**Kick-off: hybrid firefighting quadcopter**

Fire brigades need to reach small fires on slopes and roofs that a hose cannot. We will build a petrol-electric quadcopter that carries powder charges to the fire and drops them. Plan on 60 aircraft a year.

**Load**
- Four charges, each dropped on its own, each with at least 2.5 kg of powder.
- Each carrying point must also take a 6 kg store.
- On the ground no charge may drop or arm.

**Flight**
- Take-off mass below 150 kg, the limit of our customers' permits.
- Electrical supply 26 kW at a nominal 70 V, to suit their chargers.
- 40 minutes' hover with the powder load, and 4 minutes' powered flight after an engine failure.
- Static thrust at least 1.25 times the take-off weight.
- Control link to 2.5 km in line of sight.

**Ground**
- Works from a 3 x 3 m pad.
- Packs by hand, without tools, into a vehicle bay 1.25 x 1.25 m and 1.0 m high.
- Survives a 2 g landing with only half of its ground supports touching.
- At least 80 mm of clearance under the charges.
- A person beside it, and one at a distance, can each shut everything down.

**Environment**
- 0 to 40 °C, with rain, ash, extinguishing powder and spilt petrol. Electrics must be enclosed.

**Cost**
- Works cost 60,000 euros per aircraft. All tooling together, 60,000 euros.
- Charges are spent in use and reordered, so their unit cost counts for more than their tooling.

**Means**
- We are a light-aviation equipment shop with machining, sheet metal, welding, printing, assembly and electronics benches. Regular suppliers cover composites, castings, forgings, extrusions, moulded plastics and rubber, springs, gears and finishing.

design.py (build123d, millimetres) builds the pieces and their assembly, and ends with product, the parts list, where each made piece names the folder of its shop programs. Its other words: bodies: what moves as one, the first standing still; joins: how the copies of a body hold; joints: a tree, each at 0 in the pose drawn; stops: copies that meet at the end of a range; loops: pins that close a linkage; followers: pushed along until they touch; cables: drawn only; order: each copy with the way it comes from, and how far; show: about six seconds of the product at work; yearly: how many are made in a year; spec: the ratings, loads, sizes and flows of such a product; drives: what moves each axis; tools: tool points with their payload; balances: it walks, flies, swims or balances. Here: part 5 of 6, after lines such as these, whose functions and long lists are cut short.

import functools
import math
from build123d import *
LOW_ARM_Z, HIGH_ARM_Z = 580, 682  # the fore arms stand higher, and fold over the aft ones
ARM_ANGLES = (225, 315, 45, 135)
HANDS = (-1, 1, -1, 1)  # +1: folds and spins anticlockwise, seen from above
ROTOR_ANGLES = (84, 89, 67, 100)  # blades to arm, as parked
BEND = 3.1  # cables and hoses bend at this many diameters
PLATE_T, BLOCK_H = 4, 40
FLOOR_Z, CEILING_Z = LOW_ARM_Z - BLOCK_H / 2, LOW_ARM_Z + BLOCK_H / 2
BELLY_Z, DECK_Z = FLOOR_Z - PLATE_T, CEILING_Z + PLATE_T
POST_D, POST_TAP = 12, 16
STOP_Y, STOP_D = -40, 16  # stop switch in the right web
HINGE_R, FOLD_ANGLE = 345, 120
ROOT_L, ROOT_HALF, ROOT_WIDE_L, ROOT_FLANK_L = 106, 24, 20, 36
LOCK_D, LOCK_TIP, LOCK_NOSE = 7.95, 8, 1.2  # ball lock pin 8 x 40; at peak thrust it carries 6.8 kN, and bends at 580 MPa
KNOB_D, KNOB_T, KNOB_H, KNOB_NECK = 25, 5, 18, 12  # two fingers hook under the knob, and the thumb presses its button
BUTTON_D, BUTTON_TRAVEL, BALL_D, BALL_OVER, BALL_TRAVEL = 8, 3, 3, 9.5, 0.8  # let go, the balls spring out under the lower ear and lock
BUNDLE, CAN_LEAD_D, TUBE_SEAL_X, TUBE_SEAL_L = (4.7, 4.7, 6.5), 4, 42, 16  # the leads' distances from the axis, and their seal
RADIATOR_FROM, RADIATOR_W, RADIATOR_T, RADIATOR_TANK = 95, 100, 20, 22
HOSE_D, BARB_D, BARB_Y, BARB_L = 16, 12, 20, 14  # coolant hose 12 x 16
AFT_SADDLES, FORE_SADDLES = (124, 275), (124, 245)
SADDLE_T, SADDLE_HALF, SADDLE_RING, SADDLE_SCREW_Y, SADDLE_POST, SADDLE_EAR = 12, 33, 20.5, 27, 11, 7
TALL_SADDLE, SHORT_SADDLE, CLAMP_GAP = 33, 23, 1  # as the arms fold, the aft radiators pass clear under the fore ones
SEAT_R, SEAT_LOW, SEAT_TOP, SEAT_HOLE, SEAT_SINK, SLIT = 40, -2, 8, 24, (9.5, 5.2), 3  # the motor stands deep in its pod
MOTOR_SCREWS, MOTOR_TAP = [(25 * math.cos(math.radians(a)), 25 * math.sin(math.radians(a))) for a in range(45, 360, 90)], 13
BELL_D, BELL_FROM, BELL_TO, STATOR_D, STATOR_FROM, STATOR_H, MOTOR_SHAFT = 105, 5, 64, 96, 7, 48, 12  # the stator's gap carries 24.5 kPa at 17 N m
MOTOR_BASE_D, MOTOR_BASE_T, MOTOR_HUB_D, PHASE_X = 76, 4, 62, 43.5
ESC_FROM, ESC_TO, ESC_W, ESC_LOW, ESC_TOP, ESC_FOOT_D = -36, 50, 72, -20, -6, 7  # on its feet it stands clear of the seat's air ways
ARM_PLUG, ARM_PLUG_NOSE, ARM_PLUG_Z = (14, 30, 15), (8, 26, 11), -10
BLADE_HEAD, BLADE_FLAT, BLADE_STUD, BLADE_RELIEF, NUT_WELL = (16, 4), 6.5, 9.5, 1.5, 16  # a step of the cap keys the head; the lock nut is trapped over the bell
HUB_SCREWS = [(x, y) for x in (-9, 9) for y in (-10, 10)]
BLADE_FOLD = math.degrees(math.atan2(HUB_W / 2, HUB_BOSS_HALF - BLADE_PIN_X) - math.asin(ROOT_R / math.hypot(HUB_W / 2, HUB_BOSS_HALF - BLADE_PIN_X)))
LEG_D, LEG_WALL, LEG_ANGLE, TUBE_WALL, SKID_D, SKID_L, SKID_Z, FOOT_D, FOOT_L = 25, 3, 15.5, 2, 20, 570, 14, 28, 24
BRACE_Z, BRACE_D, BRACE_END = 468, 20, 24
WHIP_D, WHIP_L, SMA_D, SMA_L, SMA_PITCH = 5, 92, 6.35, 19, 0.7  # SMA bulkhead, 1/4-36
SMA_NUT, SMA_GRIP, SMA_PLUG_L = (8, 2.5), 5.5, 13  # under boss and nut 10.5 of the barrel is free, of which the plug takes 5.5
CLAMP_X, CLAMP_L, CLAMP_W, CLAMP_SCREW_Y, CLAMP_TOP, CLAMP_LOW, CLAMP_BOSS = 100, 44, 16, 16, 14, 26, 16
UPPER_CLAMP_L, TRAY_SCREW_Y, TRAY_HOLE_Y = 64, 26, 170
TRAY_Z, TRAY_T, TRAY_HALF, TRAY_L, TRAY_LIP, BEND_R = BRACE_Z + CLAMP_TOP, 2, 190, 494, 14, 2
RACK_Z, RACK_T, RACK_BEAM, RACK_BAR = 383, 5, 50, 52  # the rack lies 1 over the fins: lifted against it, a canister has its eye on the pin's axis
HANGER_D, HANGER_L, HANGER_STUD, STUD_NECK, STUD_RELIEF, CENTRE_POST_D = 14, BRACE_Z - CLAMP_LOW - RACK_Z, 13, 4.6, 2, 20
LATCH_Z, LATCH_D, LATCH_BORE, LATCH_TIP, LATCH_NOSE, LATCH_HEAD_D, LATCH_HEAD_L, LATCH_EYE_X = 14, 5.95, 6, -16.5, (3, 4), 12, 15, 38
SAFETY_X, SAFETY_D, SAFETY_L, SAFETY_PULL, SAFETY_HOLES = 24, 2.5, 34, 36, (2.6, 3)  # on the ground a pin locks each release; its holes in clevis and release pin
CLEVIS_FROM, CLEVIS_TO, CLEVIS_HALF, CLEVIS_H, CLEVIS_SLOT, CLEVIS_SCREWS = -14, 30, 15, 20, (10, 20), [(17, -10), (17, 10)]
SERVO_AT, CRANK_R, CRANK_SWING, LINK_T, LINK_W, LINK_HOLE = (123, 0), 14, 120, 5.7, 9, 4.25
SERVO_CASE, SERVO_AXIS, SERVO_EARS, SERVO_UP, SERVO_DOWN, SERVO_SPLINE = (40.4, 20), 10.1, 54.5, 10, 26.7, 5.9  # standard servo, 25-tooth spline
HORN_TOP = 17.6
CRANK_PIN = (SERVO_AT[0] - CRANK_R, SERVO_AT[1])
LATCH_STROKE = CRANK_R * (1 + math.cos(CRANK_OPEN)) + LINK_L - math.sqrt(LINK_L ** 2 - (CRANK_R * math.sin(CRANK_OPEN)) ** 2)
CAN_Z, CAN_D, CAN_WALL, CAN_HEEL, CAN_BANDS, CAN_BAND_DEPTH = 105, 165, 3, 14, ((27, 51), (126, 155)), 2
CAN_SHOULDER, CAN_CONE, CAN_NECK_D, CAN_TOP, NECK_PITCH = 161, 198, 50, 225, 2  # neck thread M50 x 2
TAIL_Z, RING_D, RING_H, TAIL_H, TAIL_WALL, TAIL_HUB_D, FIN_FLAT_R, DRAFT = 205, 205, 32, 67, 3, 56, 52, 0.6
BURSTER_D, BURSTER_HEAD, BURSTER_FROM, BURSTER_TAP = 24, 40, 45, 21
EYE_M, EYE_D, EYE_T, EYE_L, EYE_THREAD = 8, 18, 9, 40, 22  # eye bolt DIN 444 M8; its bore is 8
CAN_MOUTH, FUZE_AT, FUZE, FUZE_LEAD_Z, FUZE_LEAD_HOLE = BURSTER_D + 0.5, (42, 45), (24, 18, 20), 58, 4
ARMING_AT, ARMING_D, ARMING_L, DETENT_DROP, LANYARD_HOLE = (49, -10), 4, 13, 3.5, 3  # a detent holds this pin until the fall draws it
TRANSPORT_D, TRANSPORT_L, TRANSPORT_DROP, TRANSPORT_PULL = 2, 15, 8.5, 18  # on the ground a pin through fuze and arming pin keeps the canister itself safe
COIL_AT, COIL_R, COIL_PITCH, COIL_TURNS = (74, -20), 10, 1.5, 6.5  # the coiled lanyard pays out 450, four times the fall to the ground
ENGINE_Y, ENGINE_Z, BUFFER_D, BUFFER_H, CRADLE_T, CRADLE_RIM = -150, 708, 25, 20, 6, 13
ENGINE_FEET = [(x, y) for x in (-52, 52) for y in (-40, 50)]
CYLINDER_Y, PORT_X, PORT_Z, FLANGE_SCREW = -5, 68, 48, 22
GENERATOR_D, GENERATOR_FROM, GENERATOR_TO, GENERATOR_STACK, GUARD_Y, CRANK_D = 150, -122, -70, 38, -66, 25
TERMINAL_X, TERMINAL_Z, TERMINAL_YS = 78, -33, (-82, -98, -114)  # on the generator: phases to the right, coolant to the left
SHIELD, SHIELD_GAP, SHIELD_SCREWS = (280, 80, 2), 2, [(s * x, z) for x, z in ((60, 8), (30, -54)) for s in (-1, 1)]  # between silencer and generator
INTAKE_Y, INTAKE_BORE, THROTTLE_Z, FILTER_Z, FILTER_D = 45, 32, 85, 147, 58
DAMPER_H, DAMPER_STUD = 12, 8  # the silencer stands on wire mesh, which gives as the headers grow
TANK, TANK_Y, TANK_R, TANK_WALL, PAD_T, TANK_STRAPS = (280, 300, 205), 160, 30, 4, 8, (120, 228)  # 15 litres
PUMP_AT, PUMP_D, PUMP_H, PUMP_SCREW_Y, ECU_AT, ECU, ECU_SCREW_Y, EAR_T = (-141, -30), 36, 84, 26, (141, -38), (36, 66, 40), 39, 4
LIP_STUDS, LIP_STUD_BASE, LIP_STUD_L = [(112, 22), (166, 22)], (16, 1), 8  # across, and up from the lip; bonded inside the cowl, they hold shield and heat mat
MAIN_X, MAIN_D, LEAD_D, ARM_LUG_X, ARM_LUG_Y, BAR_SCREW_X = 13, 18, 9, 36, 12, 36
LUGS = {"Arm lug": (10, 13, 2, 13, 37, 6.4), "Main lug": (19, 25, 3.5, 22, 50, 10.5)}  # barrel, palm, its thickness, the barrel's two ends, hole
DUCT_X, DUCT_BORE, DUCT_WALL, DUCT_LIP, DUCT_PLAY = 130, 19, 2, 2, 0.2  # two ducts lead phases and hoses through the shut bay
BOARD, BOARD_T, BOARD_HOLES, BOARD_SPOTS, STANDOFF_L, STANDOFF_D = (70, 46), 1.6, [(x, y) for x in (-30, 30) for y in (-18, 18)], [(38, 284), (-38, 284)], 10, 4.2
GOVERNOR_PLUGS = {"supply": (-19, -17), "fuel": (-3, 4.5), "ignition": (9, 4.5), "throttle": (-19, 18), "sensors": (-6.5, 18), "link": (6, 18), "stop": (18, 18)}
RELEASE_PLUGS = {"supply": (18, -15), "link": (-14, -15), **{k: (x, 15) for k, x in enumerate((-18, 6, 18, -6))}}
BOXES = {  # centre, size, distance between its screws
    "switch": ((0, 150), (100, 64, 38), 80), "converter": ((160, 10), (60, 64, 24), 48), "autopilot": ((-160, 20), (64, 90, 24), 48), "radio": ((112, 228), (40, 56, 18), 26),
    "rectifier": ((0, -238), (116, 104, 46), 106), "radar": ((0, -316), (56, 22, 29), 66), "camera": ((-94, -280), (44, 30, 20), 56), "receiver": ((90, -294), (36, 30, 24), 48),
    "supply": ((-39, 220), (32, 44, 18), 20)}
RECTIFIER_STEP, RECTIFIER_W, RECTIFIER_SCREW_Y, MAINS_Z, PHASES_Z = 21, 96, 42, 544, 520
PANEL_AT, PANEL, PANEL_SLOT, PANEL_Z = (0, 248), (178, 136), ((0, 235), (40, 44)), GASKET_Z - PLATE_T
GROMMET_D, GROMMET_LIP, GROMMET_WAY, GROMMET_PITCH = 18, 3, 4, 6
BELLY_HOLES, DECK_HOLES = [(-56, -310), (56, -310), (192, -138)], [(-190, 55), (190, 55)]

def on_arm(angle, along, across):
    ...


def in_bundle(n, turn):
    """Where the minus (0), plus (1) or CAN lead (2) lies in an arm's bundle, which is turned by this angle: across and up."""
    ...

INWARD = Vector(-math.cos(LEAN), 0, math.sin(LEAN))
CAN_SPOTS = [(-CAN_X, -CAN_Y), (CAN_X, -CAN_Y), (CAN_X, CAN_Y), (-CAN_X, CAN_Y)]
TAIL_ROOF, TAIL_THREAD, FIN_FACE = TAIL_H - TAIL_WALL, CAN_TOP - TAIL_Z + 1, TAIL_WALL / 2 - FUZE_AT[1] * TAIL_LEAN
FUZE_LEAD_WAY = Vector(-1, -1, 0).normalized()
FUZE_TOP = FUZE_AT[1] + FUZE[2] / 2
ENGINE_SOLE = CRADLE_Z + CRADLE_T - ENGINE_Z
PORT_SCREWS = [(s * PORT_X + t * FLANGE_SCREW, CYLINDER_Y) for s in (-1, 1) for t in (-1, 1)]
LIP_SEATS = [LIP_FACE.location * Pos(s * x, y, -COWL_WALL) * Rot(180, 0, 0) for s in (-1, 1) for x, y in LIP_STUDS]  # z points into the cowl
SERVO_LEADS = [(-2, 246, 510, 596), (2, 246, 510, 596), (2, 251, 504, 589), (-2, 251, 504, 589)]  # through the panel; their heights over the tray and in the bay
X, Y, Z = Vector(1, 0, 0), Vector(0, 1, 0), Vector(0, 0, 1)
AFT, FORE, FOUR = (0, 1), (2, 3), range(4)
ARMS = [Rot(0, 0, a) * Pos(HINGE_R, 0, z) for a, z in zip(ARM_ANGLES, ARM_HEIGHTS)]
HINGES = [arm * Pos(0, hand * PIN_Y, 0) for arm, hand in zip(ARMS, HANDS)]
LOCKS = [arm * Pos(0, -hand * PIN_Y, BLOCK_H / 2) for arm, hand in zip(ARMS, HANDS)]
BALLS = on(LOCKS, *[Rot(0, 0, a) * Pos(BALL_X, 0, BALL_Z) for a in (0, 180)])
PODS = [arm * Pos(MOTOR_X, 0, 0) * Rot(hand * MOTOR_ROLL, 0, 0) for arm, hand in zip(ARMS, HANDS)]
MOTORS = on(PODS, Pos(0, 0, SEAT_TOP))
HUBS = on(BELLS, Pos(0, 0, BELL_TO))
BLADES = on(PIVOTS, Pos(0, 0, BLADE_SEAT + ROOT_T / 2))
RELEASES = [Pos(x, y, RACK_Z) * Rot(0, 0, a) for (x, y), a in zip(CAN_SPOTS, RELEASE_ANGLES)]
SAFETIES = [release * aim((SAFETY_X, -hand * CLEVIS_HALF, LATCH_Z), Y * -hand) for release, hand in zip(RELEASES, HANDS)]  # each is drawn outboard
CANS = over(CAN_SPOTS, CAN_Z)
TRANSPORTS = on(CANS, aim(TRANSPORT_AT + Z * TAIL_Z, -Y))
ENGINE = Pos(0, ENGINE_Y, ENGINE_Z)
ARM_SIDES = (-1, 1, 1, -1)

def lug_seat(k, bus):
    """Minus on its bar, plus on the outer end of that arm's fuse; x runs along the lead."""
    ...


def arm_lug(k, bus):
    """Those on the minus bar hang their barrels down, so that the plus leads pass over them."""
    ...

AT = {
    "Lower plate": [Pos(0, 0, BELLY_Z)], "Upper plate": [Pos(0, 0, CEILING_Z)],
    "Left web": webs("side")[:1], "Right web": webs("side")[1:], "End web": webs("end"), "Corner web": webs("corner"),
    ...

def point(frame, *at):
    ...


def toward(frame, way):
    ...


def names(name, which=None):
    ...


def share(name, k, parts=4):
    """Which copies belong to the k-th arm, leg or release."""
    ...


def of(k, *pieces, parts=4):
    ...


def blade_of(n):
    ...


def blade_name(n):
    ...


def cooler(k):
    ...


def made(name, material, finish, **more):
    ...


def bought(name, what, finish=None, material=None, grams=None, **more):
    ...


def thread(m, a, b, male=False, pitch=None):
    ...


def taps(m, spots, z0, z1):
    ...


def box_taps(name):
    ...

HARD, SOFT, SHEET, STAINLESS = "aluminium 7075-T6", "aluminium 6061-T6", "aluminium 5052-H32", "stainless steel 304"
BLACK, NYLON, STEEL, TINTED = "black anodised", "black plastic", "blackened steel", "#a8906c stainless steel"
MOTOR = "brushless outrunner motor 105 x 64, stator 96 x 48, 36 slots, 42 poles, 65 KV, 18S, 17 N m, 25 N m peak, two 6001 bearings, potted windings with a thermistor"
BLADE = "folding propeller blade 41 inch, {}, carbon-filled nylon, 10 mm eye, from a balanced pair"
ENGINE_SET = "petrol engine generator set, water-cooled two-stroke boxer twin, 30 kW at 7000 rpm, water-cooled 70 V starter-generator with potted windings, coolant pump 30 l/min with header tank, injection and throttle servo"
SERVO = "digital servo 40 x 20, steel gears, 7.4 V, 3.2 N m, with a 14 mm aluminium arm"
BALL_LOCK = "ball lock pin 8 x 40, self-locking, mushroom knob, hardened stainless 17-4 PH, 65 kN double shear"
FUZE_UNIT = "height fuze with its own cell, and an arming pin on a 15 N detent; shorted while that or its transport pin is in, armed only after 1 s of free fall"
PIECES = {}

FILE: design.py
for entry in [
    *[made(n, HARD, BLACK) for n in ("Lower plate", "Upper plate", "Left web", "Right web", "End web", "Corner web", "Hinge root", "Hinge socket", "Arm tube", "Motor mount",
                                     "Rotor hub", "Hub cap", "Leg", "Skid", "Brace", "Rack plate", "Sway stay", "Cradle")],
    *[made(n, SOFT, BLACK) for n in ("Riser", "Corner block", "Tall saddle", "Short saddle", "Saddle cap", "Leg socket", "Brace tee", "Upper clamp", "Clevis")],
    made("Frame post", SOFT, "red anodised"),
    made("Lower clamp", SOFT, BLACK, threads=[thread(6, (0, 0, -CLAMP_LOW), (0, 0, -BRACE_D / 2))]),
    made("Hanger", SOFT, BLACK, threads=[thread(6, (0, 0, HANGER_L + STUD_RELIEF), (0, 0, HANGER_L + HANGER_STUD), True)]),
    made("Centre post", SOFT, BLACK, threads=taps(6, [(0, 0)], 0, POST_TAP)),
    *[made(n, SHEET, BLACK) for n in ("Battery tray", "Cowl bracket", "Service panel", "Avionics panel", "Hatch cover", "Root lid")],
    *[made(n, SHEET, "aluminium") for n in ("Heat shield", "Left lip shield", "Right lip shield")],
    *[made(n, "PA12", NYLON) for n in ("Skid tee", "Leg clip", "Antenna clip", "Release link", "Battery stop", "Tank chock", "Hinge liner", "Duct")],
    *[made(n, "PA6-GF30", NYLON) for n in ("Upper shell", "Lower shell")],
    made("Bus insulator", "phenolic laminate", "#6a4020 plastic"),
    made("Release pin", "stainless steel 303", "stainless steel"),
    made("Blade pin", "alloy steel 42CrMo4", "zinc steel", threads=[thread(6, (0, 0, -BLADE_RELIEF), (0, 0, -BLADE_STUD), True)]),
    *[made(n, STAINLESS, TINTED) for n in ("Silencer shell", "Silencer end", "Baffle", "Outlet", "Outlet collar", "Header", "Header flange", "Silencer foot")],
    made("Exhaust gasket", "copper", "copper"), made("Bus plate", "copper", "tin"),
    made("Canister shell", "HDPE", "#d01c16 plastic", threads=[thread(CAN_NECK_D, (0, 0, TAIL_Z - 0.5), (0, 0, CAN_TOP), True, NECK_PITCH)]),
    made("Canister tail", "PP", NYLON, threads=[thread(CAN_NECK_D, (0, 0, 0), (0, 0, TAIL_THREAD), False, NECK_PITCH)]),
    made("Tank", "HDPE", "white plastic"), *[made(n, "foam", "black foam") for n in ("Tank pad", "Hatch gasket", "Panel gasket", "Avionics gasket")], made("Cowl", "PC/PBT", "#d21f2a paint"),
    made("Governor board", "FR4", "green"), made("Release board", "FR4", "green"),
    bought("Motor base", MOTOR, BLACK, "aluminium", 305, threads=taps(5, MOTOR_SCREWS, 0, MOTOR_TAP)),
    bought("Motor stator", MOTOR, "copper", "copper on silicon steel", 1450),
    bought("Motor bell", MOTOR, BLACK, "aluminium and steel", 470, threads=taps(4, HUB_SCREWS, BELL_TO, BELL_TO - 8)),
    bought("Motor magnets", MOTOR, "nickel", "neodymium magnets", 200),
    bought("Motor bearing inner", MOTOR, "steel", "bearing steel", 7), bought("Motor bearing outer", MOTOR, "steel", "bearing steel", 15),
    bought("Speed controller", "brushless speed controller, field-oriented, potted, 18S, 120 A, 200 A peak, CAN, motor thermistor input, keyed socket", "#4a4a48 anodised", "aluminium", 400),
    bought("Arm plug", "keyed two-pole plug, 150 A, with signal pins", NYLON, "pa6", 25),
    *[bought(f"{way.title()} blade", BLADE.format(way), "#38393b plastic", "pa6, carbon-filled", 215) for way in ("clockwise", "anticlockwise")],
    bought("Aft radiator", "water radiator 280 x 100 x 20, brazed aluminium", "#3a3a3e paint", "aluminium", 700, threads=taps(4, [(x, s * SADDLE_SCREW_Y) for x in AFT_SADDLES for s in (-1, 1)], 0, 12)),
    bought("Fore radiator", "water radiator 190 x 100 x 20, brazed aluminium", "#3a3a3e paint", "aluminium", 500, threads=taps(4, [(x, s * SADDLE_SCREW_Y) for x in FORE_SADDLES for s in (-1, 1)], 0, 12)),
    bought("Engine block", ENGINE_SET, "#2a2a2c paint", "aluminium and steel", 16100, threads=taps(6, ENGINE_FEET, ENGINE_SOLE, ENGINE_SOLE + 14) + taps(5, PORT_SCREWS, PORT_Z, PORT_Z - 12)),
    bought("Crankshaft", ENGINE_SET, "steel", "steel", 3500), bought("Crank bearing", ENGINE_SET, "steel", "bearing steel", 130),
    bought("Generator stator", ENGINE_SET, "copper", "copper on silicon steel", 2930), bought("Generator guard", ENGINE_SET, BLACK, "aluminium", 490, threads=taps(4, SHIELD_SCREWS, GUARD_Y - GENERATOR_FROM + SHIELD_GAP, GUARD_Y - GENERATOR_FROM - 3)),
    bought("Air filter", ENGINE_SET, "black paint", "stainless steel gauze", 110), bought("Throttle plate", ENGINE_SET, "brass", "brass", 20), bought("Throttle servo", ENGINE_SET, BLACK, "aluminium", 75),
    bought("Engine controller", "engine control unit 12 V for a two-stroke twin: timed ignition and injection, speed and heat outputs", BLACK, "aluminium", 240),
    bought("Rectifier", "three-phase active rectifier and starter, 70 V, 400 A, water-cooled, with output fuse", "#a01820 anodised", "aluminium and copper", 1800),
    bought("Battery", "lithium battery pack 18S, 66.6 V, 20 Ah, 12 C, with protection board, thermistor, keyed socket and handle", NYLON, "lithium cells", 7100),
    bought("Battery plug", "keyed two-pole anti-spark plug, 250 A", NYLON, "pa6", 40),
    bought("Battery switch", "battery switch 100 V, 500 A, with fuse, precharge, current sensor and two outlets, fused 10 A and 2 A", BLACK, "aluminium", 520, threads=box_taps("switch")),
    bought("Converter", "DC converter, 100 V to 12 V 15 A and 7.4 V 10 A, fused", "aluminium", "aluminium", 190, threads=box_taps("converter")),
    bought("Avionics supply", "DC converter, 100 V to 12 V 5 A, potted, fused", BLACK, "aluminium", 55, threads=box_taps("supply")),
    bought("Flight controller", "flight controller 12 V with two diode-isolated supply inputs, dual gyroscopes, barometer, heading from two satellite antennas, damped inside", "#e07020 anodised", "aluminium", 150, threads=box_taps("autopilot")),
    bought("Radio", "radio link 2.4 GHz, 12 V, 3 km", BLACK, "aluminium", 60, threads=box_taps("radio")),
    bought("Radar", "height and obstacle radar 24 GHz, 12 V", "#c9c7c0 plastic", "abs", 70),
    bought("Stop receiver", "radio emergency stop receiver 868 MHz, with its own cell, two latching contacts and two hand transmitters", NYLON, "abs", 55),
    bought("Camera", "ball camera 8 megapixel, 12 V", NYLON, "abs", 160),
    bought("Whip antenna", "whip antenna 2.4 GHz, SMA bulkhead", NYLON, "tpe", 12, threads=[thread(SMA_D, (0, 0, 0), (0, 0, -SMA_L), True, SMA_PITCH)]),
    bought("Antenna nut", "SMA bulkhead nut 1/4-36", "brass", "brass", 0.5, threads=[thread(SMA_D, (0, 0, 0), (0, 0, SMA_NUT[1]), False, SMA_PITCH)]),
    bought("Coax plug", "SMA crimp plug for 3 mm coax, 1/4-36", "nickel", "brass", 3, threads=[thread(SMA_D, (0, 0, -SMA_GRIP), (0, 0, 0.5), False, SMA_PITCH)]),
    bought("Satellite antenna", "helix satellite antenna with receiver, M5 stud", "#b8b8b8 plastic", "abs", 14, threads=[thread(5, (0, 0, 0), (0, 0, -7), True)]),
    bought("Stop switch", "latching mushroom stop switch 16 mm, two contacts, 12 V 3 A", "red plastic", "pa6", 20, threads=[thread(STOP_D, (0, 0, 0), (0, 0, -10), True, 1)]),
    bought("Panel nut", "panel nut M16x1", "nickel", "brass", 3, threads=[thread(STOP_D, (0, 0, 0), (0, 0, 3), False, 1)]),
    bought("Fuel pump", "fuel pump with filter and primer, 12 V 2 A, 3 bar", "aluminium", "aluminium", 280),
    bought("Filler cap", "vented fuel cap with an expanding 36 mm NBR plug", "black rubber", "rubber NBR", 45),
    bought("Fuel pickup", "fuel pickup with weighted filter on a soft hose, and level sender, in a 20 mm NBR bung", "black rubber", "rubber NBR", 90),
    bought("Spill tray", "fuel spill tray for a 50 mm filler neck, with drain, NBR", "black rubber", "rubber NBR"),
    bought("Servo case", SERVO, NYLON, "pa6, glass-filled", 61), bought("Servo horn", SERVO, "red anodised", "aluminium", 4, threads=taps(3, [(CRANK_R, 0)], HORN_TOP, SERVO_UP + 0.5)),
    bought("Powder charge", "ABC dry extinguishing powder, 2.8 kg", "white", "powder", 2800),
    bought("Burster", "burster cartridge 24 mm for extinguishing canisters", "aluminium", "aluminium", 420, threads=taps(EYE_M, [(0, 0)], TAIL_Z + TAIL_ROOF, TAIL_Z + TAIL_ROOF - BURSTER_TAP)),
    bought("Neck seal", "flat sealing washer 25 x 33 x 2, EPDM", "black rubber", "rubber EPDM", 2),
    bought("Fuze", FUZE_UNIT, "#d8d8d8 plastic", "abs", 25), bought("Arming pin", FUZE_UNIT, "stainless steel", "stainless steel", 2),
    bought("Transport pin", "fuze transport pin 2 x 15 with detent and pull ring, taken out last before flight", "red paint", "stainless steel", 2),
    bought("Safety pin", "ground safety pin 2.5 x 34 with detent and pull ring, taken out before flight", "red paint", "stainless steel", 3),
    bought("Eye bolt", "eye bolt DIN 444 M8x40", "zinc steel", "steel", 25, threads=[thread(EYE_M, (0, 0, EYE_THREAD - EYE_L), (0, 0, -EYE_L), True)]),
    bought("Rubber mount", "rubber buffer mount 25 x 20 M6, stud 18 mm and tapped hole", "black rubber", "rubber CR and steel", 28, threads=[thread(6, (0, 0, 0), (0, 0, -18), True)] + taps(6, [(0, 0)], BUFFER_H, BUFFER_H - 7)),
    bought("Mesh damper", "all-metal mesh damper 20 x 12 M6, stud 8 mm and tapped hole, 400 C", "stainless steel", "stainless steel mesh", 16,
           threads=[thread(6, (0, 0, DAMPER_H), (0, 0, DAMPER_H + DAMPER_STUD), True)] + taps(6, [(0, 0)], 0, 7)),
    bought("Heat mat", "aluminised glass heat mat 3 mm, self-adhesive", "#303030 fabric", "glass fibre fabric", 70),
    bought("Lead grommet", "grommet for an 18 mm hole in 4 mm panel, with four membrane ways, NBR", "black rubber", "rubber NBR"),
    bought("Bore plug", "blanking plug for a 26 mm hole, NBR", "black rubber", "rubber NBR"),
    *[bought(n, "closed-cell NBR foam 4 mm, cut to fit round the leads", "black foam", "foam NBR") for n in ("Mains seal", "Panel seal")],
    bought("Tube seal", "closed-cell NBR foam plug 30 x 16, punched for three leads", "black foam", "foam NBR"),
    bought("Fin pad", "soft foam pad 20 x 12 x 1.5, EPDM, self-adhesive", "black foam", "foam"),
    bought("Runner", "slide strip 12 x 3, nylon, self-adhesive", NYLON, "pa6", 17),
    bought("Footman loop", "footman loop for 25 mm webbing", "stainless steel", "stainless steel", 9),
    bought("Thumb screw", "knurled thumb screw M4 x 20, with collar, head 11 x 9.5", "stainless steel", "stainless steel 303", 7.5, threads=[thread(4, (0, 0, 0), (0, 0, -20), True)]),
    bought("Tray edging", "edge grommet strip for 2 mm panel, 80 mm", "black rubber", "rubber EPDM"),
    bought("Header wrap", "basalt exhaust wrap, tape 25 x 2 in two layers, tied with stainless wire", "black fabric", "basalt fibre fabric", 45),
    bought("Skid foot", "rubber tube cap for 20 mm tube", "black rubber", "rubber", 8),
    bought("Battery strap", "webbing strap 25 mm with cam buckle", "black fabric", "fabric", 30), bought("Tank strap", "webbing strap 25 mm with cam buckle, long", "black fabric", "fabric", 50),
    bought("Arm lug", "crimp cable lug 25 mm2, M6", "tin", "copper", 9), bought("Main lug", "crimp cable lug 95 mm2, M10", "tin", "copper", 48),
    bought("Arm fuse", "bolt-down fuse 150 A, 80 V, M6 at 30 mm", NYLON, "copper and pa6", 6), bought("Cone washer", "conical spring washer DIN 6796 M10", "zinc steel", "spring steel", 6.5),
    bought("Lug washer", "conical spring washer DIN 6796 M6", "zinc steel", "spring steel", 1.4),
    *[bought(name, size, "zinc steel") for name, size in (("Bus stud", "ISO4017 M6x20"), ("Stud nut", "ISO4035 M6"), ("Lug nut", "ISO4032 M6"), ("Blade nut", "ISO7040 M6"))],
    bought("Stud sleeve", "spacer sleeve 6.2 x 8 x 6", "zinc steel", "steel", 1),
    bought("Bus screw", "insulating screw M6 x 20, button head, PEEK", "#c8b48c plastic", "peek", 1, threads=[thread(6, (0, 0, 0), (0, 0, -20), True)]),
    bought("Hinge pin", "shoulder screw 8 x 40, M6, ISO 7379, 12.9", STEEL, "alloy steel 12.9", 23, threads=[thread(6, (0, 0, -2.6), (0, 0, -11), True)]),
    bought("Link screw", "shoulder screw 4 x 6, M3, 12.9", STEEL, "alloy steel 12.9", 1.7, threads=[thread(3, (0, 0, -1.5), (0, 0, -7), True)]),
    bought("Hinge bush", "wrapped composite bush 8 x 10 x 20", "tin-plated steel", "mild steel strip with sintered bronze and PTFE lining", 4.2),
    bought("Friction washer", "nylon thrust washer 10.3 x 20 x 1", "white plastic", "pa6", 0.3),
    bought("Wave spring", "wave spring 10.5 x 20 x 0.25, two three-wave leaves welded crest to crest, free length 2.2, 70 N at 1.2", "stainless steel", "stainless spring steel 301", 0.9),
    bought("Wedge washer", "wedge-lock washer pair M5, 5.4 x 9 x 1.8", "stainless steel", "stainless steel", 0.5),
    bought("Lock pin", BALL_LOCK, "stainless steel", "stainless steel 17-4 PH, hardened", 38), bought("Lock button", BALL_LOCK, "stainless steel", "stainless steel", 2),
    bought("Lock ball", BALL_LOCK, "stainless steel", "stainless steel", 0.1),
    bought("Hinge washer", "ISO7089 M6"), bought("Blade washer", "ISO7089 M6"), bought("Insert", "INSERT M5x6"), bought("Dowel", "ISO2338 6x20"), bought("Clinch nut", "CLINCH M4"), bought("Standoff", "STANDOFF M3x10"),
    bought("Lip stud", "bonding stud M3 x 8 on a 16 mm base", "stainless steel", "stainless steel", 2, threads=[thread(3, (0, 0, LIP_STUD_BASE[1]), (0, 0, LIP_STUD_BASE[1] + LIP_STUD_L), True)]),
    bought("Lip nut", "all-metal lock nut M3, DIN 6925", "zinc steel", "steel", 0.5, threads=taps(3, [(0, 0)], 0, 3.7)),
    *[bought(name, size, STEEL) for name, size in (
        ("Post screw", "ISO7380 M6x16"), ("Root screw", "ISO4762 M5x55"), ("Frame screw", "ISO4762 M5x65"), ("Fore leg screw", "ISO4762 M5x65"), ("Root nut", "ISO7040 M5"),
        ("Hinge nut", "ISO7040 M6"), ("Arm screw", "ISO7380 M4x6"), ("Pod screw", "TAPPING 2.9x25"), ("Tall saddle screw", "ISO4762 M4x50"), ("Short saddle screw", "ISO4762 M4x40"),
        ("Pinch screw", "ISO4762 M4x40"), ("Locating screw", "ISO4762 M4x12"), ("Shell screw", "ISO4762 M4x10"), ("Motor screw", "ISO4762 M5x16"), ("Controller screw", "ISO4762 M3x25"),
        ("Hub screw", "ISO4762 M4x40"), ("Leg bolt", "ISO4762 M4x40"), ("Leg nut", "ISO10511 M4"), ("Tee bolt", "ISO4762 M4x40"), ("Tee nut", "ISO10511 M4"),
        ("Clip screw", "TAPPING 2.9x13"), ("Clamp screw", "ISO4762 M4x25"), ("Rack screw", "ISO7380 M6x16"), ("Clevis screw", "ISO4762 M4x25"), ("Servo screw", "ISO7380 M4x8"),
        ("Fuze screw", "TAPPING 2.9x9.5"), ("Cradle screw", "ISO4762 M6x12"), ("Engine screw", "ISO4762 M6x16"), ("Flange screw", "ISO4762 M5x16"), ("Pump screw", "ISO7380 M4x8"),
        ("Cowl screw", "ISO7380 M4x8"), ("Main screw", "ISO7380 M10x20"), ("Cover screw", "ISO7380 M4x8"), ("Lug screw", "ISO7380 M6x12"), ("Box screw", "ISO7380 M4x10"),
        ("Board screw", "ISO7380 M3x8"), ("Tray screw", "ISO7380 M4x10"), ("Stop screw", "ISO4762 M4x25"), ("Chock screw", "ISO7380 M4x8"), ("Panel screw", "ISO7380 M4x10"),
        ("Stay screw", "ISO7380 M6x16"), ("Brace bolt", "ISO4762 M5x40"), ("Brace end bolt", "ISO4762 M5x35"), ("Brace nut", "ISO7040 M5"), ("Roof nut", "ISO4032 M5"),
        ("Shield screw", "ISO7380 M4x6"), ("Loop screw", "ISO7380 M4x6"), ("Rectifier screw", "ISO4762 M4x25"), ("Radar screw", "ISO7380 M4x8"),
        ("Ear screw", "ISO7380 M4x8"), ("Avionics screw", "ISO7380 M4x8"))],
]:
    PIECES.update(entry)

SIDES = ("aft left", "aft right", "fore right", "fore left")
LOCK_LIFT, STOW_TURN = BLOCK_H + LOCK_TIP + 7, 160  # so stowed, it is within 1100 x 1100


def pressed(k):
    """A lock pin's button is down, and its balls are in."""
    return {f"{SIDES[k]} {joint}": value for joint, value in (("button", BUTTON_TRAVEL), ("ball 1", BALL_TRAVEL), ("ball 2", BALL_TRAVEL))}

def stowed(k):
    """Ready to fold: the lock drawn, both blades laid along the arm: inward on a fore arm, outward on an aft one until it has passed the fore motor."""
    spin = (90 if k in AFT else 270) - ROTOR_ANGLES[k]
    return {**pressed(k), **{f"{SIDES[k]} {joint}": value for joint, value in (("lock", LOCK_LIFT), ("spin", (spin + 180) % 360 - 180), ("blade 1", -90), ("blade 2", 90))}}


BODIES, JOINTS, STOPS, LOOPS, DRIVES, JOINS = {"frame": []}, [], [], [], [], []
for k, side in enumerate(SIDES):
    arm, rotor, fold = f"{side} arm", f"{side} rotor", f"{side} fold"
    BODIES[arm] = of(k, "Hinge socket", "Hinge bush", "Arm tube", "Arm screw", "Saddle cap", "Motor mount", "Upper shell", "Lower shell", "Speed controller", "Arm plug", "Pinch screw", "Locating screw", "Shell screw",
                     "Pod screw", "Motor screw", "Controller screw", "Motor base", "Motor stator", "Motor bearing outer", "Tube seal") + of(k % 2, *cooler(k), parts=2) + [f"Hinge liner-{k + 1}"]
    BODIES[arm] += ["Antenna clip-1", "Clip screw-3", "Insert-1", "Satellite antenna-1"] * (k == 2)
    BODIES[rotor] = of(k, "Motor bell", "Motor magnets", "Motor bearing inner", "Rotor hub", "Hub cap", "Hub screw", "Blade pin", "Blade washer", "Blade nut", "Friction washer", "Wave spring")
    BODIES.update({f"{side} lock": of(k, "Lock pin"), f"{side} button": of(k, "Lock button")})
    after = {**stowed(3 - k), **stowed(k), **({f"{SIDES[3 - k]} fold": FOLD_ANGLE} if k in AFT else {})}  # the fore arms fold first
    JOINTS += [
        {"name": f"{side} lock", "type": "slide", "on": "frame", "moves": f"{side} lock", "at": point(LOCKS[k], 0, 0, 0), "axis": [0, 0, 1], "range": [0, LOCK_LIFT], "comes_out": True, "after": pressed(k), "holds_by": "hand"},
        {"name": f"{side} button", "type": "slide", "on": f"{side} lock", "moves": f"{side} button", "at": point(LOCKS[k], 0, 0, KNOB_H), "axis": [0, 0, -1], "range": [0, BUTTON_TRAVEL]},
        # Folded, the arm is held by the same lock pin, in the third hole; on the aft arms it goes in from below, clear of the hoses
        {"name": fold, "type": "hinge", "on": "frame", "moves": arm, "at": point(HINGES[k], 0, 0, 0), "axis": [0, 0, HANDS[k]], "range": [0, FOLD_ANGLE], "after": after, "holds_by": of(k, "Lock pin") + [f"Hinge bush-{2 * k + 1 + (HANDS[k] < 0)}"]},
        {"name": f"{side} spin", "type": "hinge", "on": arm, "moves": rotor, "at": point(MOTORS[k], 0, 0, 20), "axis": toward(MOTORS[k], Z)}]
    STOPS += [{"joint": fold, "at": at, "between": of(k, "Hinge socket", "Hinge root")} for at in (0, FOLD_ANGLE)]
    for n in (2 * k, 2 * k + 1):
        name = f"{side} blade {n % 2 + 1}"
        BODIES[name] = [blade_name(n)]
        JOINTS.append({"name": name, "type": "hinge", "on": rotor, "moves": name, "at": point(BLADES[n], 0, 0, 0), "axis": toward(BLADES[n], Z), "range": [-round(BLADE_FOLD, 1), round(BLADE_FOLD, 1)],
                       "holds_by": [f"Friction washer-{2 * n + 1}", blade_name(n)]})
        ball = f"{side} ball {n % 2 + 1}"
        BODIES[ball] = names("Lock ball", [n])
        JOINTS.append({"name": ball, "type": "slide", "on": f"{side} lock", "moves": ball, "at": point(BALLS[n], 0, 0, 0), "axis": toward(BALLS[n], -X), "range": [0, BALL_TRAVEL]})
    horn, link, pin, can, release, safety, transport = (f"{side} {word}" for word in ("horn", "link", "pin", "canister", "release", "safety", "transport"))
    BODIES.update({horn: of(k, "Servo horn") + [f"Link screw-{2 * k + 2}"], link: of(k, "Release link"), pin: of(k, "Release pin") + [f"Link screw-{2 * k + 1}"], safety: of(k, "Safety pin"),
                   can: of(k, "Canister shell", "Powder charge", "Neck seal", "Burster", "Canister tail", "Eye bolt", "Fuze", "Arming pin", "Fuze screw"), transport: of(k, "Transport pin")})
    JOINTS += [
        {"name": release, "type": "hinge", "on": "frame", "moves": horn, "at": point(RELEASES[k], *SERVO_AT, SERVO_UP), "axis": [0, 0, -1], "range": [0, CRANK_SWING], "after": {safety: SAFETY_PULL}},
        {"name": link, "type": "hinge", "on": horn, "moves": link, "at": point(RELEASES[k], *CRANK_PIN, HORN_TOP + 3), "axis": [0, 0, 1]},
        {"name": pin, "type": "slide", "on": "frame", "moves": pin, "at": point(RELEASES[k], CLEVIS_TO / 2, 0, LATCH_Z), "axis": toward(RELEASES[k], X), "range": [0, math.ceil(10 * LATCH_STROKE) / 10], "after": {safety: SAFETY_PULL}},
        {"name": safety, "type": "slide", "on": "frame", "moves": safety, "at": point(RELEASES[k], SAFETY_X, 0, LATCH_Z), "axis": toward(SAFETIES[k], Z), "range": [0, SAFETY_PULL], "comes_out": True, "holds_by": "hand"},
        {"name": transport, "type": "slide", "on": can, "moves": transport, "at": point(TRANSPORTS[k], 0, 0, -TRANSPORT_L / 2), "axis": [0, -1, 0], "range": [0, TRANSPORT_PULL], "comes_out": True, "holds_by": "hand"},
        # The canister falls free; the slide is its first stretch
        {"name": f"{side} drop", "type": "slide", "on": "frame", "moves": can, "at": point(RELEASES[k], 0, 0, LATCH_Z), "axis": [0, 0, -1], "range": [0, CAN_Z], "comes_out": True}]
    LOOPS.append({"between": [link, pin], "at": point(RELEASES[k], LATCH_EYE_X, 0, HORN_TOP + 3), "axis": [0, 0, 1]})
    DRIVES += [{"joint": f"{side} spin", "by": of(k, "Motor stator", "Motor magnets"), "rated": 17, "peak": 25, "speed": 4100 * 6},
               {"joint": release, "by": of(k, "Servo case", "Servo horn"), "rated": 1.1, "peak": 3.2, "speed": 460}]
    JOINS += [of(k, "Arm tube", "Hinge socket") + ["glue"], of(k, "Motor mount", "Arm tube") + ["clamp"]]
    JOINS += [of(k, "Eye bolt", "Burster") + ["glue"]]  # thread locker on the screwed-in eye
    JOINS += [[f"Hinge liner-{k + 1}", f"Hinge socket-{k + 1}", "glue"], of(k, "Tube seal", "Arm tube") + ["glue"], of(k, "Arm plug", "Speed controller") + ["press"], [f"Runner-{k + 1}", "Battery tray-1", "glue"]]
    JOINS += [[bush, f"Hinge socket-{k + 1}", "press"] for bush in of(k, "Hinge bush")]
    JOINS += [[half, f"Arm tube-{k + 1}", "clamp"] for half in of(k, "Saddle cap") + of(k % 2, cooler(k)[0], parts=2)]
    JOINS += [[half, f"Brace-{k // 2 + 1}", "clamp"] for half in of(k, "Upper clamp", "Lower clamp")]
    JOINS += [[f"Skid foot-{k + 1}", f"Skid-{k // 2 + 1}", "press"], of(k, "Clinch nut", "Cowl bracket") + ["press"]]
    JOINS += [[f"Battery strap-{k + 1}", f"Battery-{k // 2 + 1}", "tie"]]  # all straps are buckled
BODIES.update({"crank": ["Crankshaft-1"], "throttle": ["Throttle plate-1"]})
JOINTS += [{"name": "crank", "type": "hinge", "on": "frame", "moves": "crank", "at": point(ENGINE, 0, 0, 0), "axis": [0, 1, 0]},
           {"name": "throttle", "type": "hinge", "on": "frame", "moves": "throttle", "at": point(ENGINE, 0, INTAKE_Y, THROTTLE_Z), "axis": [1, 0, 0], "range": [0, 80]}]
# The pistons turn the crank; the generator starts it, then brakes it with this torque
DRIVES += [{"joint": "crank", "by": ["Generator stator-1", "Crankshaft-1"], "rated": 40, "peak": 45, "speed": 7000 * 6},
           {"joint": "throttle", "by": ["Throttle servo-1", "Throttle plate-1"], "rated": 0.35, "peak": 1, "speed": 400}]
JOINS += [[copy, "Service panel-1", "press"] for copy in names("Standoff")] + [["Fuel pickup-1", "Tank-1", "press"], ["Tank pad-1", "Upper plate-1", "glue"]]
DOWELLED = ["Hinge root-1", "Hinge root-2", "Corner block-1", "Corner block-2"] * 2 + ["Hinge root-3", "Hinge root-4"]  # what each pair of dowels is pressed into
JOINS += [[copy, DOWELLED[n // 2], "press"] for n, copy in enumerate(names("Dowel"))] + [[f"Bore plug-{n}", f"Hinge root-{n + 2}", "press"] for n in (1, 2)]
JOINS += [[f"Hinge liner-{n + 5}", f"Hinge root-{n % 4 + 1}", "glue"] for n in range(6)] + [["Mains seal-1", "Lower plate-1", "glue"]]
JOINS += [[copy, plate, "glue"] for name in ("Left web", "Right web", "End web", "Corner web", "Duct") for copy in names(name) for plate in ("Lower plate-1", "Upper plate-1")]
for n, corner in enumerate(("Hinge root-1", "Corner block-2", "Hinge root-2", "Corner block-1")):  # the twelve upright seams
    JOINS += [[f"Corner web-{n + 1}", f"End web-{n % 2 + 1}", "glue"], [f"Corner web-{n + 1}", corner, "glue"], [("Left web-1", "Right web-1")[n // 2], corner, "glue"]]
JOINS += [["Panel seal-1", "Service panel-1", "glue"], ["Heat mat-1", "Cowl-1", "glue"], ["Spill tray-1", "Tank-1", "press"], ["Outlet collar-1", "Outlet-1", "weld"]]
JOINS += [[copy, "Cowl-1", "glue"] for copy in names("Lip stud")]
JOINS += [["Filler cap-1", "Tank-1", "press"]]  # a turn of the cap swells its plug in the neck
JOINS += [[f"Battery plug-{n}", f"Battery-{n}", "press"] for n in (1, 2)]  # plugged in, held by its contacts
JOINS += [[f"Header wrap-{n}", f"Header-{n}", "tie"] for n in (1, 2)]
JOINS += [["Antenna clip-1", "Arm tube-3", "clamp"], ["Insert-1", "Antenna clip-1", "press"]]  # the insert is set hot
JOINS += [[f"Leg clip-{n}", f"Leg-{n}", "clamp"] for n in (1, 2)] + [[f"Header-{n}", f"Header flange-{n}", "weld"] for n in (1, 2)]
JOINS += [[copy, "Silencer shell-1", "weld"] for name in ("Baffle", "Silencer end", "Outlet", "Header", "Silencer foot") for copy in names(name)]  # TIG; the baffles by plug welds
JOINS += [[copy, "Tank-1", "tie"] for copy in names("Tank strap")] + [[copy, "Rack plate-1", "glue"] for copy in names("Fin pad")]


def put(name, which=None, travel=30, way=Z):
    """Steps for these copies, each coming from `way` in its own frame."""
    steps = {}
    for n in range(len(AT[name])) if which is None else which:
        steps.setdefault(tuple(toward(AT[name][n], way)), []).append(f"{name}-{n + 1}")
    return [{"put": copies, "from": list(side), "travel": travel} for side, copies in steps.items()]


def aside(group, steps, side, travel):
    return [{"group": group, "steps": steps}, {"put": [f"@{group}"], "from": list(side), "travel": travel}]


def arm_steps(k):
    each = lambda name, travel=30, way=Z: put(name, share(name, k), travel, way)
    saddle_name, radiator_name, screw_name = cooler(k)
    sealed = aside(f"{SIDES[k]} tube", [{"put": of(k, "Arm tube")}] + each("Tube seal", 40, -Z), toward(ARMS[k], X), 90)
    steps = [{"put": of(k, "Hinge socket")}] + each("Hinge bush") + sealed + each("Arm screw", 10) + put("Hinge liner", [k], 40, -Z)
    if k == 2:
        steps += [{"put": ["Antenna clip-1"], "from": toward(ARMS[k], X), "travel": 300}] + put("Clip screw", [2], 15) + put("Insert", None, 10) + put("Satellite antenna", [0], 10)
    steps += each("Motor mount", 65, X) + each("Locating screw", 15) + each("Pinch screw", 45) + each("Upper shell", 50) + each("Shell screw")
    steps += [{"put": of(k, "Motor base", "Motor stator", "Motor bearing outer", "Motor bearing inner", "Motor bell", "Motor magnets"), "from": toward(PODS[k], Z), "travel": 45}]
    steps += each("Motor screw", 30) + aside(f"{SIDES[k]} controller", [{"put": of(k, "Speed controller")}] + each("Arm plug", 12, -X), toward(PODS[k], -Z), 35)
    steps += each("Lower shell", 35, -Z) + each("Controller screw", 30) + each("Pod screw", 45)
    steps += put(saddle_name, share(saddle_name, k % 2, 2), 30, Y) + each("Saddle cap", 30, Y) + put(radiator_name, [k % 2]) + put(screw_name, share(screw_name, k % 2, 2), 55)
    return aside(f"{SIDES[k]} arm", steps, toward(ARMS[k], X), 40) + each("Hinge pin", 55) + each("Hinge washer", 15) + each("Hinge nut", 15)


def rotor_steps(k):
    """The propeller is built and balanced aside, and goes on the motor as one."""
    each = lambda name, travel=30: put(name, share(name, k), travel)
    steps = [{"put": of(k, "Rotor hub")}] + each("Wave spring") + put("Friction washer", [4 * k, 4 * k + 2])
    for n in (2 * k, 2 * k + 1):
        steps += put(blade_of(n)[0], [blade_of(n)[1]])
    steps += put("Friction washer", [4 * k + 1, 4 * k + 3]) + each("Hub cap") + each("Blade pin", 45) + each("Blade washer", 15) + each("Blade nut", 15)
    return aside(f"{SIDES[k]} propeller", steps, toward(HUBS[k], Z), 20) + each("Hub screw", 45)


def trestle_steps(n):
    """A brace with its two legs."""
    legs, steps = (2 * n, 2 * n + 1), [{"put": [f"Brace-{n + 1}"]}]
    steps += put("Brace tee", legs, 40, -INWARD) + put("Brace end bolt", legs, 40) + put("Brace nut", [4 + k for k in legs], 12)
    steps += put("Leg", legs, 120, -Z) + put("Brace bolt", legs, 45) + put("Brace nut", legs, 12)
    steps += put("Leg socket", legs, 55) + put("Leg clip", legs[:2 - 2 * n], 430, -Z) + put("Clip screw", legs[:2 - 2 * n], 15) + put("Skid tee", legs, 45, -Z)
    through = [4 * level + k for level in range(2) for k in legs]
    return steps + put("Leg bolt", through, 45) + put("Leg nut", through, 12) + put("Whip antenna", [0][n:], 22) + put("Antenna nut", [0][n:], 15)


def canister_steps(k):
    """The first canisters are hung before the links go on; later ones are lifted against the rack while the servo holds the pin drawn. The transport pin stays in throughout."""
    steps = [{"put": of(k, "Canister shell")}, {"put": of(k, "Powder charge"), "in_place": "poured"}] + put("Neck seal", [k], 10) + put("Burster", [k], 190) + put("Canister tail", [k], 70)
    steps += put("Eye bolt", [k], 25) + aside(f"{SIDES[k]} fuze", [{"put": of(k, "Fuze", "Arming pin")}] + put("Transport pin", [k], TRANSPORT_PULL), -Y, 30) + put("Fuze screw", [k], 12)
    pin = {"put": of(k, "Release pin"), "path": [toward(RELEASES[k], X * (CLEVIS_TO - LATCH_TIP + 0.8)), [0, 0, 20]]}
    return aside(f"{SIDES[k]} canister", steps, -Z, 60) + [pin] + put("Safety pin", [k], SAFETY_PULL) + put("Release link", [k]) + put("Link screw", share("Link screw", k), 16)


def block_steps(name, n, k, liners=()):
    """A corner of the frame, with its dowels pressed in."""
    steps = [{"put": [f"{name}-{n + 1}"]}] + put("Dowel", [2 * k, 2 * k + 1], 25, -Z) + put("Dowel", [2 * k + 8, 2 * k + 9], 25) + put("Hinge liner", liners, 40, -Z)
    return aside(f"{SIDES[k]} corner", steps, Z, 30)


def lug_steps(k):
    """Through the deck's hatch, once the arm's leads are drawn in."""
    inward = lambda bus: toward(lug_seat(k, bus), X * -25)
    return [{"put": [f"Arm lug-{4 * bus + k + 1}"], "path": [[0, 0, 20 - 8 * bus], inward(bus), [0, 0, 30]]} for bus in (0, 1)]


def avionics_steps(n, box):
    """The box is plugged in under the finished frame, and goes up on its panel."""
    steps = [{"put": [f"Avionics panel-{n + 1}"]}] + put("Avionics gasket", [n]) + put(box) + put("Box screw", [2 * n + 4, 2 * n + 5], 12)
    return aside(f"{box.lower()} panel", steps, -Z, 32) + put("Avionics screw", share("Avionics screw", n, 2), 12)


def pack_steps(n):
    """The pack slides in from ahead, under the finished frame and past its leads, which lie forward in the middle lane; its fore stop shuts it in."""
    return [{"put": [f"Battery-{n + 1}"], "from": [0, 1, 0], "travel": TRAY_L}] + [{"put": [f"Battery stop-{n + 3}"], "path": [[0, 6, 0], [0, 0, 20]]}] + \
        put("Thumb screw", [n], 22) + put("Battery plug", [n], 15, Y)


BUS_STEPS = [{"put": ["Bus insulator-1"]}] + put("Bus stud", None, 25) + put("Stud sleeve", None, 20) + put("Stud nut", None, 20) + put("Bus plate", None, 15) + put("Main lug", [0, 2]) + put("Main lug", [1, 3]) + put("Cone washer") + put("Main screw")
PANEL_STEPS = [{"put": ["Service panel-1"]}] + put("Panel seal") + put("Standoff", None, 12, -Z) + put("Governor board") + put("Release board") + put("Board screw") + \
    put("Avionics supply") + put("Box screw", [8, 9], 12) + put("Panel gasket")
RELEASE_STEPS = [{"put": ["Rack plate-1"]}] + put("Fin pad", None, 10, -Z) + put("Clevis") + put("Clevis screw") + [{"put": of(k, "Servo case", "Servo horn"), "from": [0, 0, 1], "travel": 35} for k in FOUR] + put("Servo screw")
GEAR_STEPS = [{"put": ["Battery tray-1"]}, {"put": names("Tray edging"), "in_place": "wound"}] + put("Runner") + put("Upper clamp", None, 20, -Z) + put("Tray screw", None, 15) + put("Battery stop", AFT) + put("Stop screw", None, 30) + \
    aside("aft trestle", trestle_steps(0), -Z, 15) + \
    aside("fore trestle", trestle_steps(1), -Z, 15) + put("Lower clamp", None, 30, -Z) + put("Clamp screw") + \
    [{"put": [copy], "from": [0, 1, 0], "travel": SKID_L} for copy in names("Skid")] + put("Tee bolt", None, 40) + put("Tee nut", None, 12) + put("Skid foot", None, 25) + \
    put("Hanger", FOUR, 20, -Z) + put("Centre post", None, 20, -Z) + put("Rack screw", [0, 1], 20) + aside("rack", RELEASE_STEPS, -Z, 60) + put("Rack screw", range(2, 6), 20) + \
    put("Hanger", [4, 5], 20, -Z) + put("Sway stay", None, 20, -Z) + put("Stay screw", None, 20)
SILENCER_STEPS = [{"put": ["Silencer shell-1"]}] + put("Baffle", None, 120) + put("Outlet", None, 15) + put("Outlet collar", None, 50) + put("Silencer foot", None, 15, -Z) + \
    put("Header", None, 20) + put("Header flange", None, 10, -Z) + put("Silencer end", None, 10) + put("Mesh damper", None, 15, -Z)
POWER_STEPS = [{"put": ["Cradle-1"]}, {"put": [copy for name, piece in PIECES.items() if piece.get("bought") == ENGINE_SET for copy in names(name)], "from": [0, 0, 1], "travel": 30}] + \
    put("Engine screw", None, 20) + put("Heat shield") + put("Shield screw", None, 10) + put("Exhaust gasket") + aside("silencer", SILENCER_STEPS, Z, 30) + \
    put("Wedge washer") + put("Flange screw", None, 20) + put("Cradle screw", [4, 5], 15) + [{"put": names("Header wrap"), "in_place": "wound"}]
TANK_STEPS = [{"put": ["Tank-1"]}] + put("Spill tray") + put("Fuel pickup", None, TANK[2]) + put("Filler cap", None, 20)
COWL_STEPS = [{"put": ["Cowl-1"]}] + put("Lip stud", None, 10) + [{"put": ["Heat mat-1"], "path": [toward(LIP_SEATS[0], Z * 12), [0, 50, -30], [0, 0, -300]]}] + \
    put("Left lip shield", None, 15, -Z) + put("Right lip shield", None, 15, -Z) + put("Lip nut", None, 10) + put("Satellite antenna", [1], 10) + put("Roof nut", None, 10)
ORDER = [{"put": ["Lower plate-1"]}] + put("Lead grommet", range(3), 10) + put("Mains seal", None, 10) + put("Frame post") + put("Post screw", range(12), 20)
ORDER += aside("bus", BUS_STEPS, Z, 30) + put("Bus screw", None, 25)
ORDER += put("Battery switch") + put("Radio") + put("Box screw", FOUR) + put("Rectifier") + put("Rectifier screw")
ORDER += [step for k in AFT for step in block_steps("Hinge root", k, k, [k + 4, k + 8])] + [step for k in FORE for step in block_steps("Corner block", k - 2, k)]
ORDER += [{"put": names(name), "from": [0, 0, 1], "travel": 50} for name in ("Left web", "End web", "Corner web")]
ORDER += aside("right web", [{"put": ["Right web-1"]}] + put("Stop switch") + put("Panel nut"), Z, 50) + put("Upper plate") + put("Post screw", range(12, 16), 20)
ORDER += put("Lead grommet", [3, 4], 10) + put("Duct", None, 55) + aside("service panel", PANEL_STEPS, -Z, 25) + put("Panel screw", None, 12)
for k in FOUR:
    ORDER += aside(f"cowl bracket {k + 1}", [{"put": of(k, "Cowl bracket")}] + put("Clinch nut", [k], 5), Z, 20)
ORDER += put("Post screw", range(16, 20), 20) + put("Root screw", range(8), 60) + put("Root nut", range(8), 15) + put("Riser") + put("Frame screw", range(4, 12), 70)
ORDER += [step for k in FORE for step in aside(f"{SIDES[k]} root", [{"put": [f"Hinge root-{k + 1}"]}] + put("Dowel", [2 * k + 12, 2 * k + 13], 25, -Z), Z, 30)] + put("Hinge liner", [6, 7], 40, -Z) + put("Bore plug", None, 12) + put("Root lid") + put("Root screw", range(8, 20), 60)
ORDER += aside("landing gear", GEAR_STEPS, -Z, 60) + put("Frame screw", FOUR, 70) + put("Root nut", range(8, 12), 15) + put("Fore leg screw", None, 70)
ORDER += [step for k in FOUR for step in arm_steps(k)] + [{"put": names("Lock pin") + names("Lock button") + names("Lock ball"), "from": [0, 0, 1], "travel": LOCK_LIFT}]
ORDER += put("Arm fuse") + put("Lug washer", FOUR) + put("Lug screw", FOUR) + [step for k in FOUR for step in lug_steps(k)] + put("Lug washer", range(4, 12)) + put("Lug screw", range(4, 8)) + put("Lug nut")
ORDER += avionics_steps(0, "Flight controller") + avionics_steps(1, "Converter") + put("Radar") + put("Radar screw") + put("Camera") + put("Stop receiver") + put("Ear screw", None, 12) + put("Coax plug", None, 10)
ORDER += put("Hatch gasket") + put("Hatch cover") + put("Cover screw")
ORDER += put("Rubber mount") + put("Fuel pump") + put("Engine controller") + put("Pump screw", None, 12) + aside("power set", POWER_STEPS, Z, 60) + put("Cradle screw", FOUR, 15)
ORDER += put("Tank pad") + put("Tank chock") + put("Chock screw") + put("Footman loop") + put("Loop screw") + aside("tank", TANK_STEPS, Z, 120) + [{"put": names("Tank strap"), "in_place": "threaded"}]
ORDER += pack_steps(0) + pack_steps(1) + [{"put": names("Battery strap"), "in_place": "threaded"}]
ORDER += [step for k in FOUR for step in rotor_steps(k)] + aside("cowl", COWL_STEPS, Z, 300) + put("Cowl screw", None, 15) + [step for k in FOUR for step in canister_steps(k)]


# ======== Cables and hoses
def cable(d, finish, *corners):
    """A run through these corners, bent at a little over three diameters; a corner is a point on the frame, or (body, point), or (body, point, the way through it)."""
    bodies = [c[0] if isinstance(c[0], str) else "frame" for c in corners]
    points = [Vector(*(c[1] if isinstance(c[0], str) else c)) for c in corners]
    ways = [(b - a).normalized() for a, b in zip(points, points[1:])]
    through = [(bodies[0], points[0], ways[0])]
    for given, body, corner, before, after in zip(corners[1:], bodies[1:], points[1:], ways, ways[1:]):
        if isinstance(given[-1], Vector):
            before = after = given[-1].normalized()
        reach = BEND * d * math.tan(math.radians(before.get_angle(after)) / 2)
        through += [(body, corner - before * reach, before), (body, corner + after * reach, after)] if reach > 1.5 else [(body, corner, (before + after).normalized())]
    through.append((bodies[-1], points[-1], ways[-1]))
    return {"d": d, "finish": finish, "through": [[body, [round(v, 2) for v in at], [round(v, 4) for v in way]] for body, at, way in through]}


def from_plug(board, plug, z):
    """Out of a board's socket, and up to height z."""
    x, y = (a + b for a, b in zip(BOARD_SPOTS[board], (GOVERNOR_PLUGS, RELEASE_PLUGS)[board][plug]))
    return (x, y, PANEL_Z + STANDOFF_L + BOARD_T), (x, y, z)


def spoke(k, r, across, z):
    """On arm k's line from the centre; across counts toward its hinge pin."""
    return (*on_arm(ARM_ANGLES[k], r, HANDS[k] * across), z)


def from_lug(k, bus, lead):
    d, *_, end, _ = LUGS["Arm lug"]
    return [point(arm_lug(k, bus), end + r, 0, d / 2) for r in (0, lead)]


def mirrored(s, *corners):
    return [(s * x, y, z) for x, y, z in corners]


def to_barb(k, side):
    z = RADIATOR_T / 2 + TALL_SADDLE if k in AFT else -RADIATOR_T / 2 - SHORT_SADDLE
    return [(f"{SIDES[k]} arm", point(ARMS[k], x, HANDS[k] * side * BARB_Y, z)) for x in (58, RADIATOR_FROM - BARB_L)]


def riser_loop(k, n):
    """A fore arm's leads climb the riser in an S, which holds 90 of slack."""
    (across, lift), r = in_bundle(n, 0), BEND * LEAD_D
    low, high = Vector(LOOP_CENTRES[0], 0, LOOP_Z + r - HIGH_ARM_Z), Vector(LOOP_CENTRES[1], 0, -r)
    turn = math.atan2((high - low).Z, (high - low).X) + math.asin(2 * r / (high - low).length)
    run = [(low, r - lift, turn * t / 3) for t in range(4)] + [(high, -r - lift, turn * t / 3) for t in (3, 2, 1, 0)]
    return [("frame", point(ARMS[k], *(centre + Vector(radius * math.sin(a), HANDS[k] * across, -radius * math.cos(a)))), Vector(toward(ARMS[k], Vector(math.cos(a), 0, math.sin(a)))))
            for centre, radius, a in run]


def through_arm(k, n):
    """From the hinge root, straight through the tube to the plug. The fold draws 63, which comes from the slack in the frame."""
    arm, turn, hand = f"{SIDES[k]} arm", -90 * (k in AFT), HANDS[k]
    at = lambda body, frame, x, across, z: (body, point(frame, x, hand * across, z), Vector(toward(frame, X)))
    run = ([at("frame", ARMS[k], -ROOT_L - 8, *in_bundle(n, turn))] if k in AFT else riser_loop(k, n)) + [at("frame", ARMS[k], -12, *in_bundle(n, turn))]
    run += [at(arm, ARMS[k], x, *in_bundle(n, turn * left)) for x, left in ((14, 1), (60, 1), (160, 2 / 3), (260, 1 / 3), (360, 0))]
    pod = [(-160, 10, 3), (-80, 11.5, -5)] if n == 2 else [(-170, in_bundle(n, 0)[0], -8.5)]
    return run + [at(arm, PODS[k], *spot) for spot in pod + [(ESC_FROM - ARM_PLUG[0], *pod[-1][1:])]]


def to_root(k, n):
    """Across the bay to the root: aft in a loop that holds 80 of slack, fore down to the riser's foot."""
    across, lift = in_bundle(n, -90 * (k in AFT))
    if k in FORE:
        return [spoke(k, 190, across, LEAD_Z + lift), spoke(k, 235, across, LOOP_Z + lift)]
    return mirrored(ARM_SIDES[k], *[(x, y, LOW_ARM_Z + lift) for x, y in AFT_LOOP])


def through(hole, u, v, z):
    """In one of a grommet's four ways."""
    return hole[0] + u * GROMMET_PITCH / 2, hole[1] + v * GROMMET_PITCH / 2, z


def lanyard(k):
    """From the arming pin's head through its coil, over the rack's edge, and into the hole where it is knotted."""
    (x, y), low, deck, tail = ARMING_AT, FUZE_TOP + 7.5, RACK_Z - CAN_Z - TAIL_Z, CANS[k] * Pos(0, 0, TAIL_Z)
    coil = Pos(*COIL_AT, low) * Edge.make_helix(COIL_PITCH, COIL_PITCH * COIL_TURNS, COIL_R, lefthand=True).rotate(Axis.Z, 90)
    quarters, far = round(4 * COIL_TURNS), COIL_AT[1] - COIL_R
    run = [(f"{SIDES[k]} canister", point(tail, x, y, z)) for z in (FUZE_TOP + 3, low)] + [("frame", point(tail, *coil @ (n / quarters)), coil % (n / quarters)) for n in range(quarters + 1)]
    return run + [point(tail, *at) for at in ((x, far, deck + 2), (x, y, deck + 5), (x, y, deck - RACK_T))]


def on_engine(*corners):
    return [point(ENGINE, *at) for at in corners]


RED, DARK, YELLOW, HOSE = "red silicone", "black silicone", "yellow plastic", "black rubber"
LEAD_Z, LOOP_Z, LOOP_CENTRES, AFT_LOOP = 582, 568, (-71, -55), [(42, -120), (42, -183), (89, -183), (136, -136)]
LOW, MID, HIGH = FLOOR_Z + 2.6, FLOOR_Z + 7.6, CEILING_Z - 4.6  # thin leads run along the floor, over those, or along the ceiling
LEFT_HOLE, RIGHT_HOLE = DECK_HOLES
(SUPPLY_X, _), (SUPPLY_W, _, SUPPLY_H), _ = BOXES["supply"]
CAN_LEADS = (
    [(-140, -25, 574), (-140, -66, 574), (-78, -69, 574), spoke(0, 170, BUNDLE[2], LOW_ARM_Z)],
    [(-134, -25, LOW), (-134, -58, LOW), (172, -58, LOW), (172, -88, 570), (92, -83, 574), spoke(1, 170, BUNDLE[2], LOW_ARM_Z)],
    [(-133, 65, LOW), (-133, 86, LOW), (35, 86, LOW), (66, 104, 577), (104, 113, 590), *to_root(2, 2)],
    [(-142, 65, 574), (-142, 80, 574), (-120, 108, 590), *to_root(3, 2)])
ECU_TOP, PICKUP_Z, DRAIN_Z = DECK_Z + ECU[2], DECK_Z + PAD_T + TANK[2] + 9.5, DECK_Z + PAD_T + TANK[2] + 5

# Supply rails
#     Mains 95 mm2, pack leads 35 mm2, of 200 C silicone wire; the lugs' barrels are sleeved
#   12 V, 5 A: battery switch's 2 A outlet -> avionics supply -> flight controller alone (it feeds radio, both satellite antennas, camera, radar, level sender)
#   12 V, 15 A: battery switch's 10 A outlet -> converter -> governor board (6 A; fused 5 A, 3 A and 2 A), and the flight controller's second input as its backup
#   7.4 V, 10 A: converter -> release board (fused) -> four servos, 1.5 A running and 4 A stalled, worked in diagonal pairs
#   5 V: on the governor, a 1 A regulator for its processor, and a 2 A one for the throttle servo alone
# Drivers and inputs
#   Rotor motors, 80 A in hover and 145 A peak: each its speed controller (no encoder, no brake), by three phase leads and its thermistor's lead; from a 150 A fuse a sleeved 25 mm2 pair and a CAN lead run through each arm to a plug
#   Starter-generator: rectifier, three 70 mm2 phases, bowed so that the engine can move; CAN lead from the flight controller
#   Ignition coils, injector, crank and heat sensors: the engine controller, which times them and gives speed and heat to the governor
#   Engine controller 3 A, fuel pump 2 A: the governor's two high-side MOSFETs, each behind its fuse, off unless its processor holds them on; throttle servo: its socket. The crank drives the coolant pump
#   Release servos: the flight controller's pulses, through the release board
#   Stop switch and radio stop receiver, in series: one loop opens the battery switch; the other takes the gate drive, and so the plus, from engine controller and fuel pump, which stops the generator
#   Battery switch: its current sensor, by a CAN lead to the flight controller
#   Heading: the two satellite antennas, 0.46 m apart, so that no compass has to work beside the bus
# Hoses are clipped to their barbs, and leads tied down beside their plugs; clips and ties are left undrawn
CABLES = []
for k, s in enumerate(ARM_SIDES):
    if k in AFT:
        starts = [from_lug(k, 0, 18), from_lug(k, 1, 28) + mirrored(s, (78, -60, 586))]
    else:
        starts = [from_lug(k, 0, 30) + mirrored(s, (103, 96.4, LEAD_Z)), from_lug(k, 1, 6)]
    CABLES += [cable(LEAD_D, finish, *starts[n], *to_root(k, n), *through_arm(k, n)) for n, finish in enumerate((DARK, RED))]
    CABLES.append(cable(CAN_LEAD_D, DARK, *CAN_LEADS[k], *through_arm(k, 2)))
    CABLES += [cable(d, DARK, *[(f"{SIDES[k]} arm", point(PODS[k], PHASE_X, y, z)) for z in (ESC_TOP, SEAT_TOP + STATOR_FROM)]) for d, y in ((6, -7), (6, 0), (6, 7), (2, 12))]  # three phases and the thermistor
    (x, y, z, top), end = SERVO_LEADS[k], math.copysign(1, CAN_SPOTS[k][1])
    out = point(RELEASES[k], SERVO_AT[0] + SERVO_AXIS, SERVO_AT[1], 4 - SERVO_DOWN)
    CABLES.append(cable(3, DARK, *from_plug(1, k, top), (x, y, top), (x, y, z), (x, end * TRAY_HOLE_Y, z), (x, end * TRAY_HOLE_Y, 440), (s * 70, end * 130, out[2]), (out[0], end * 130, out[2]), out))
    tail = CANS[k] * Pos(0, 0, TAIL_Z)
    for core in (-0.9, 0.9):  # fuze to burster
        corners = (37 + core, -10, FUZE_TOP), (37 + core, -10, 63), (37 + core, -50, 63 + core), (-5, -72, 62 + core), (-38, -38, FUZE_LEAD_Z + core)
        CABLES.append(cable(1.6, YELLOW, *[(f"{SIDES[k]} canister", point(tail, *at)) for at in (*corners, FUZE_LEAD_WAY * BURSTER_HEAD / 2 + Z * (FUZE_LEAD_Z + core))]))
    CABLES.append(cable(1.2, "black fabric", *lanyard(k)))
for n, y in enumerate(TERMINAL_YS):  # the generator's phases, and the coolant from its jacket to the rectifier and back
    bow = [(TERMINAL_X, ENGINE_Y + y, ENGINE_Z + TERMINAL_Z), (DUCT_X, ENGINE_Y + y, ENGINE_Z + TERMINAL_Z), (DUCT_X, ENGINE_Y + y, PHASES_Z), (RECTIFIER_W / 2, ENGINE_Y + y, PHASES_Z)]
    CABLES += [cable(15, DARK, *bow)] + [cable(10, HOSE, *mirrored(-1, *bow))] * (n < 2)
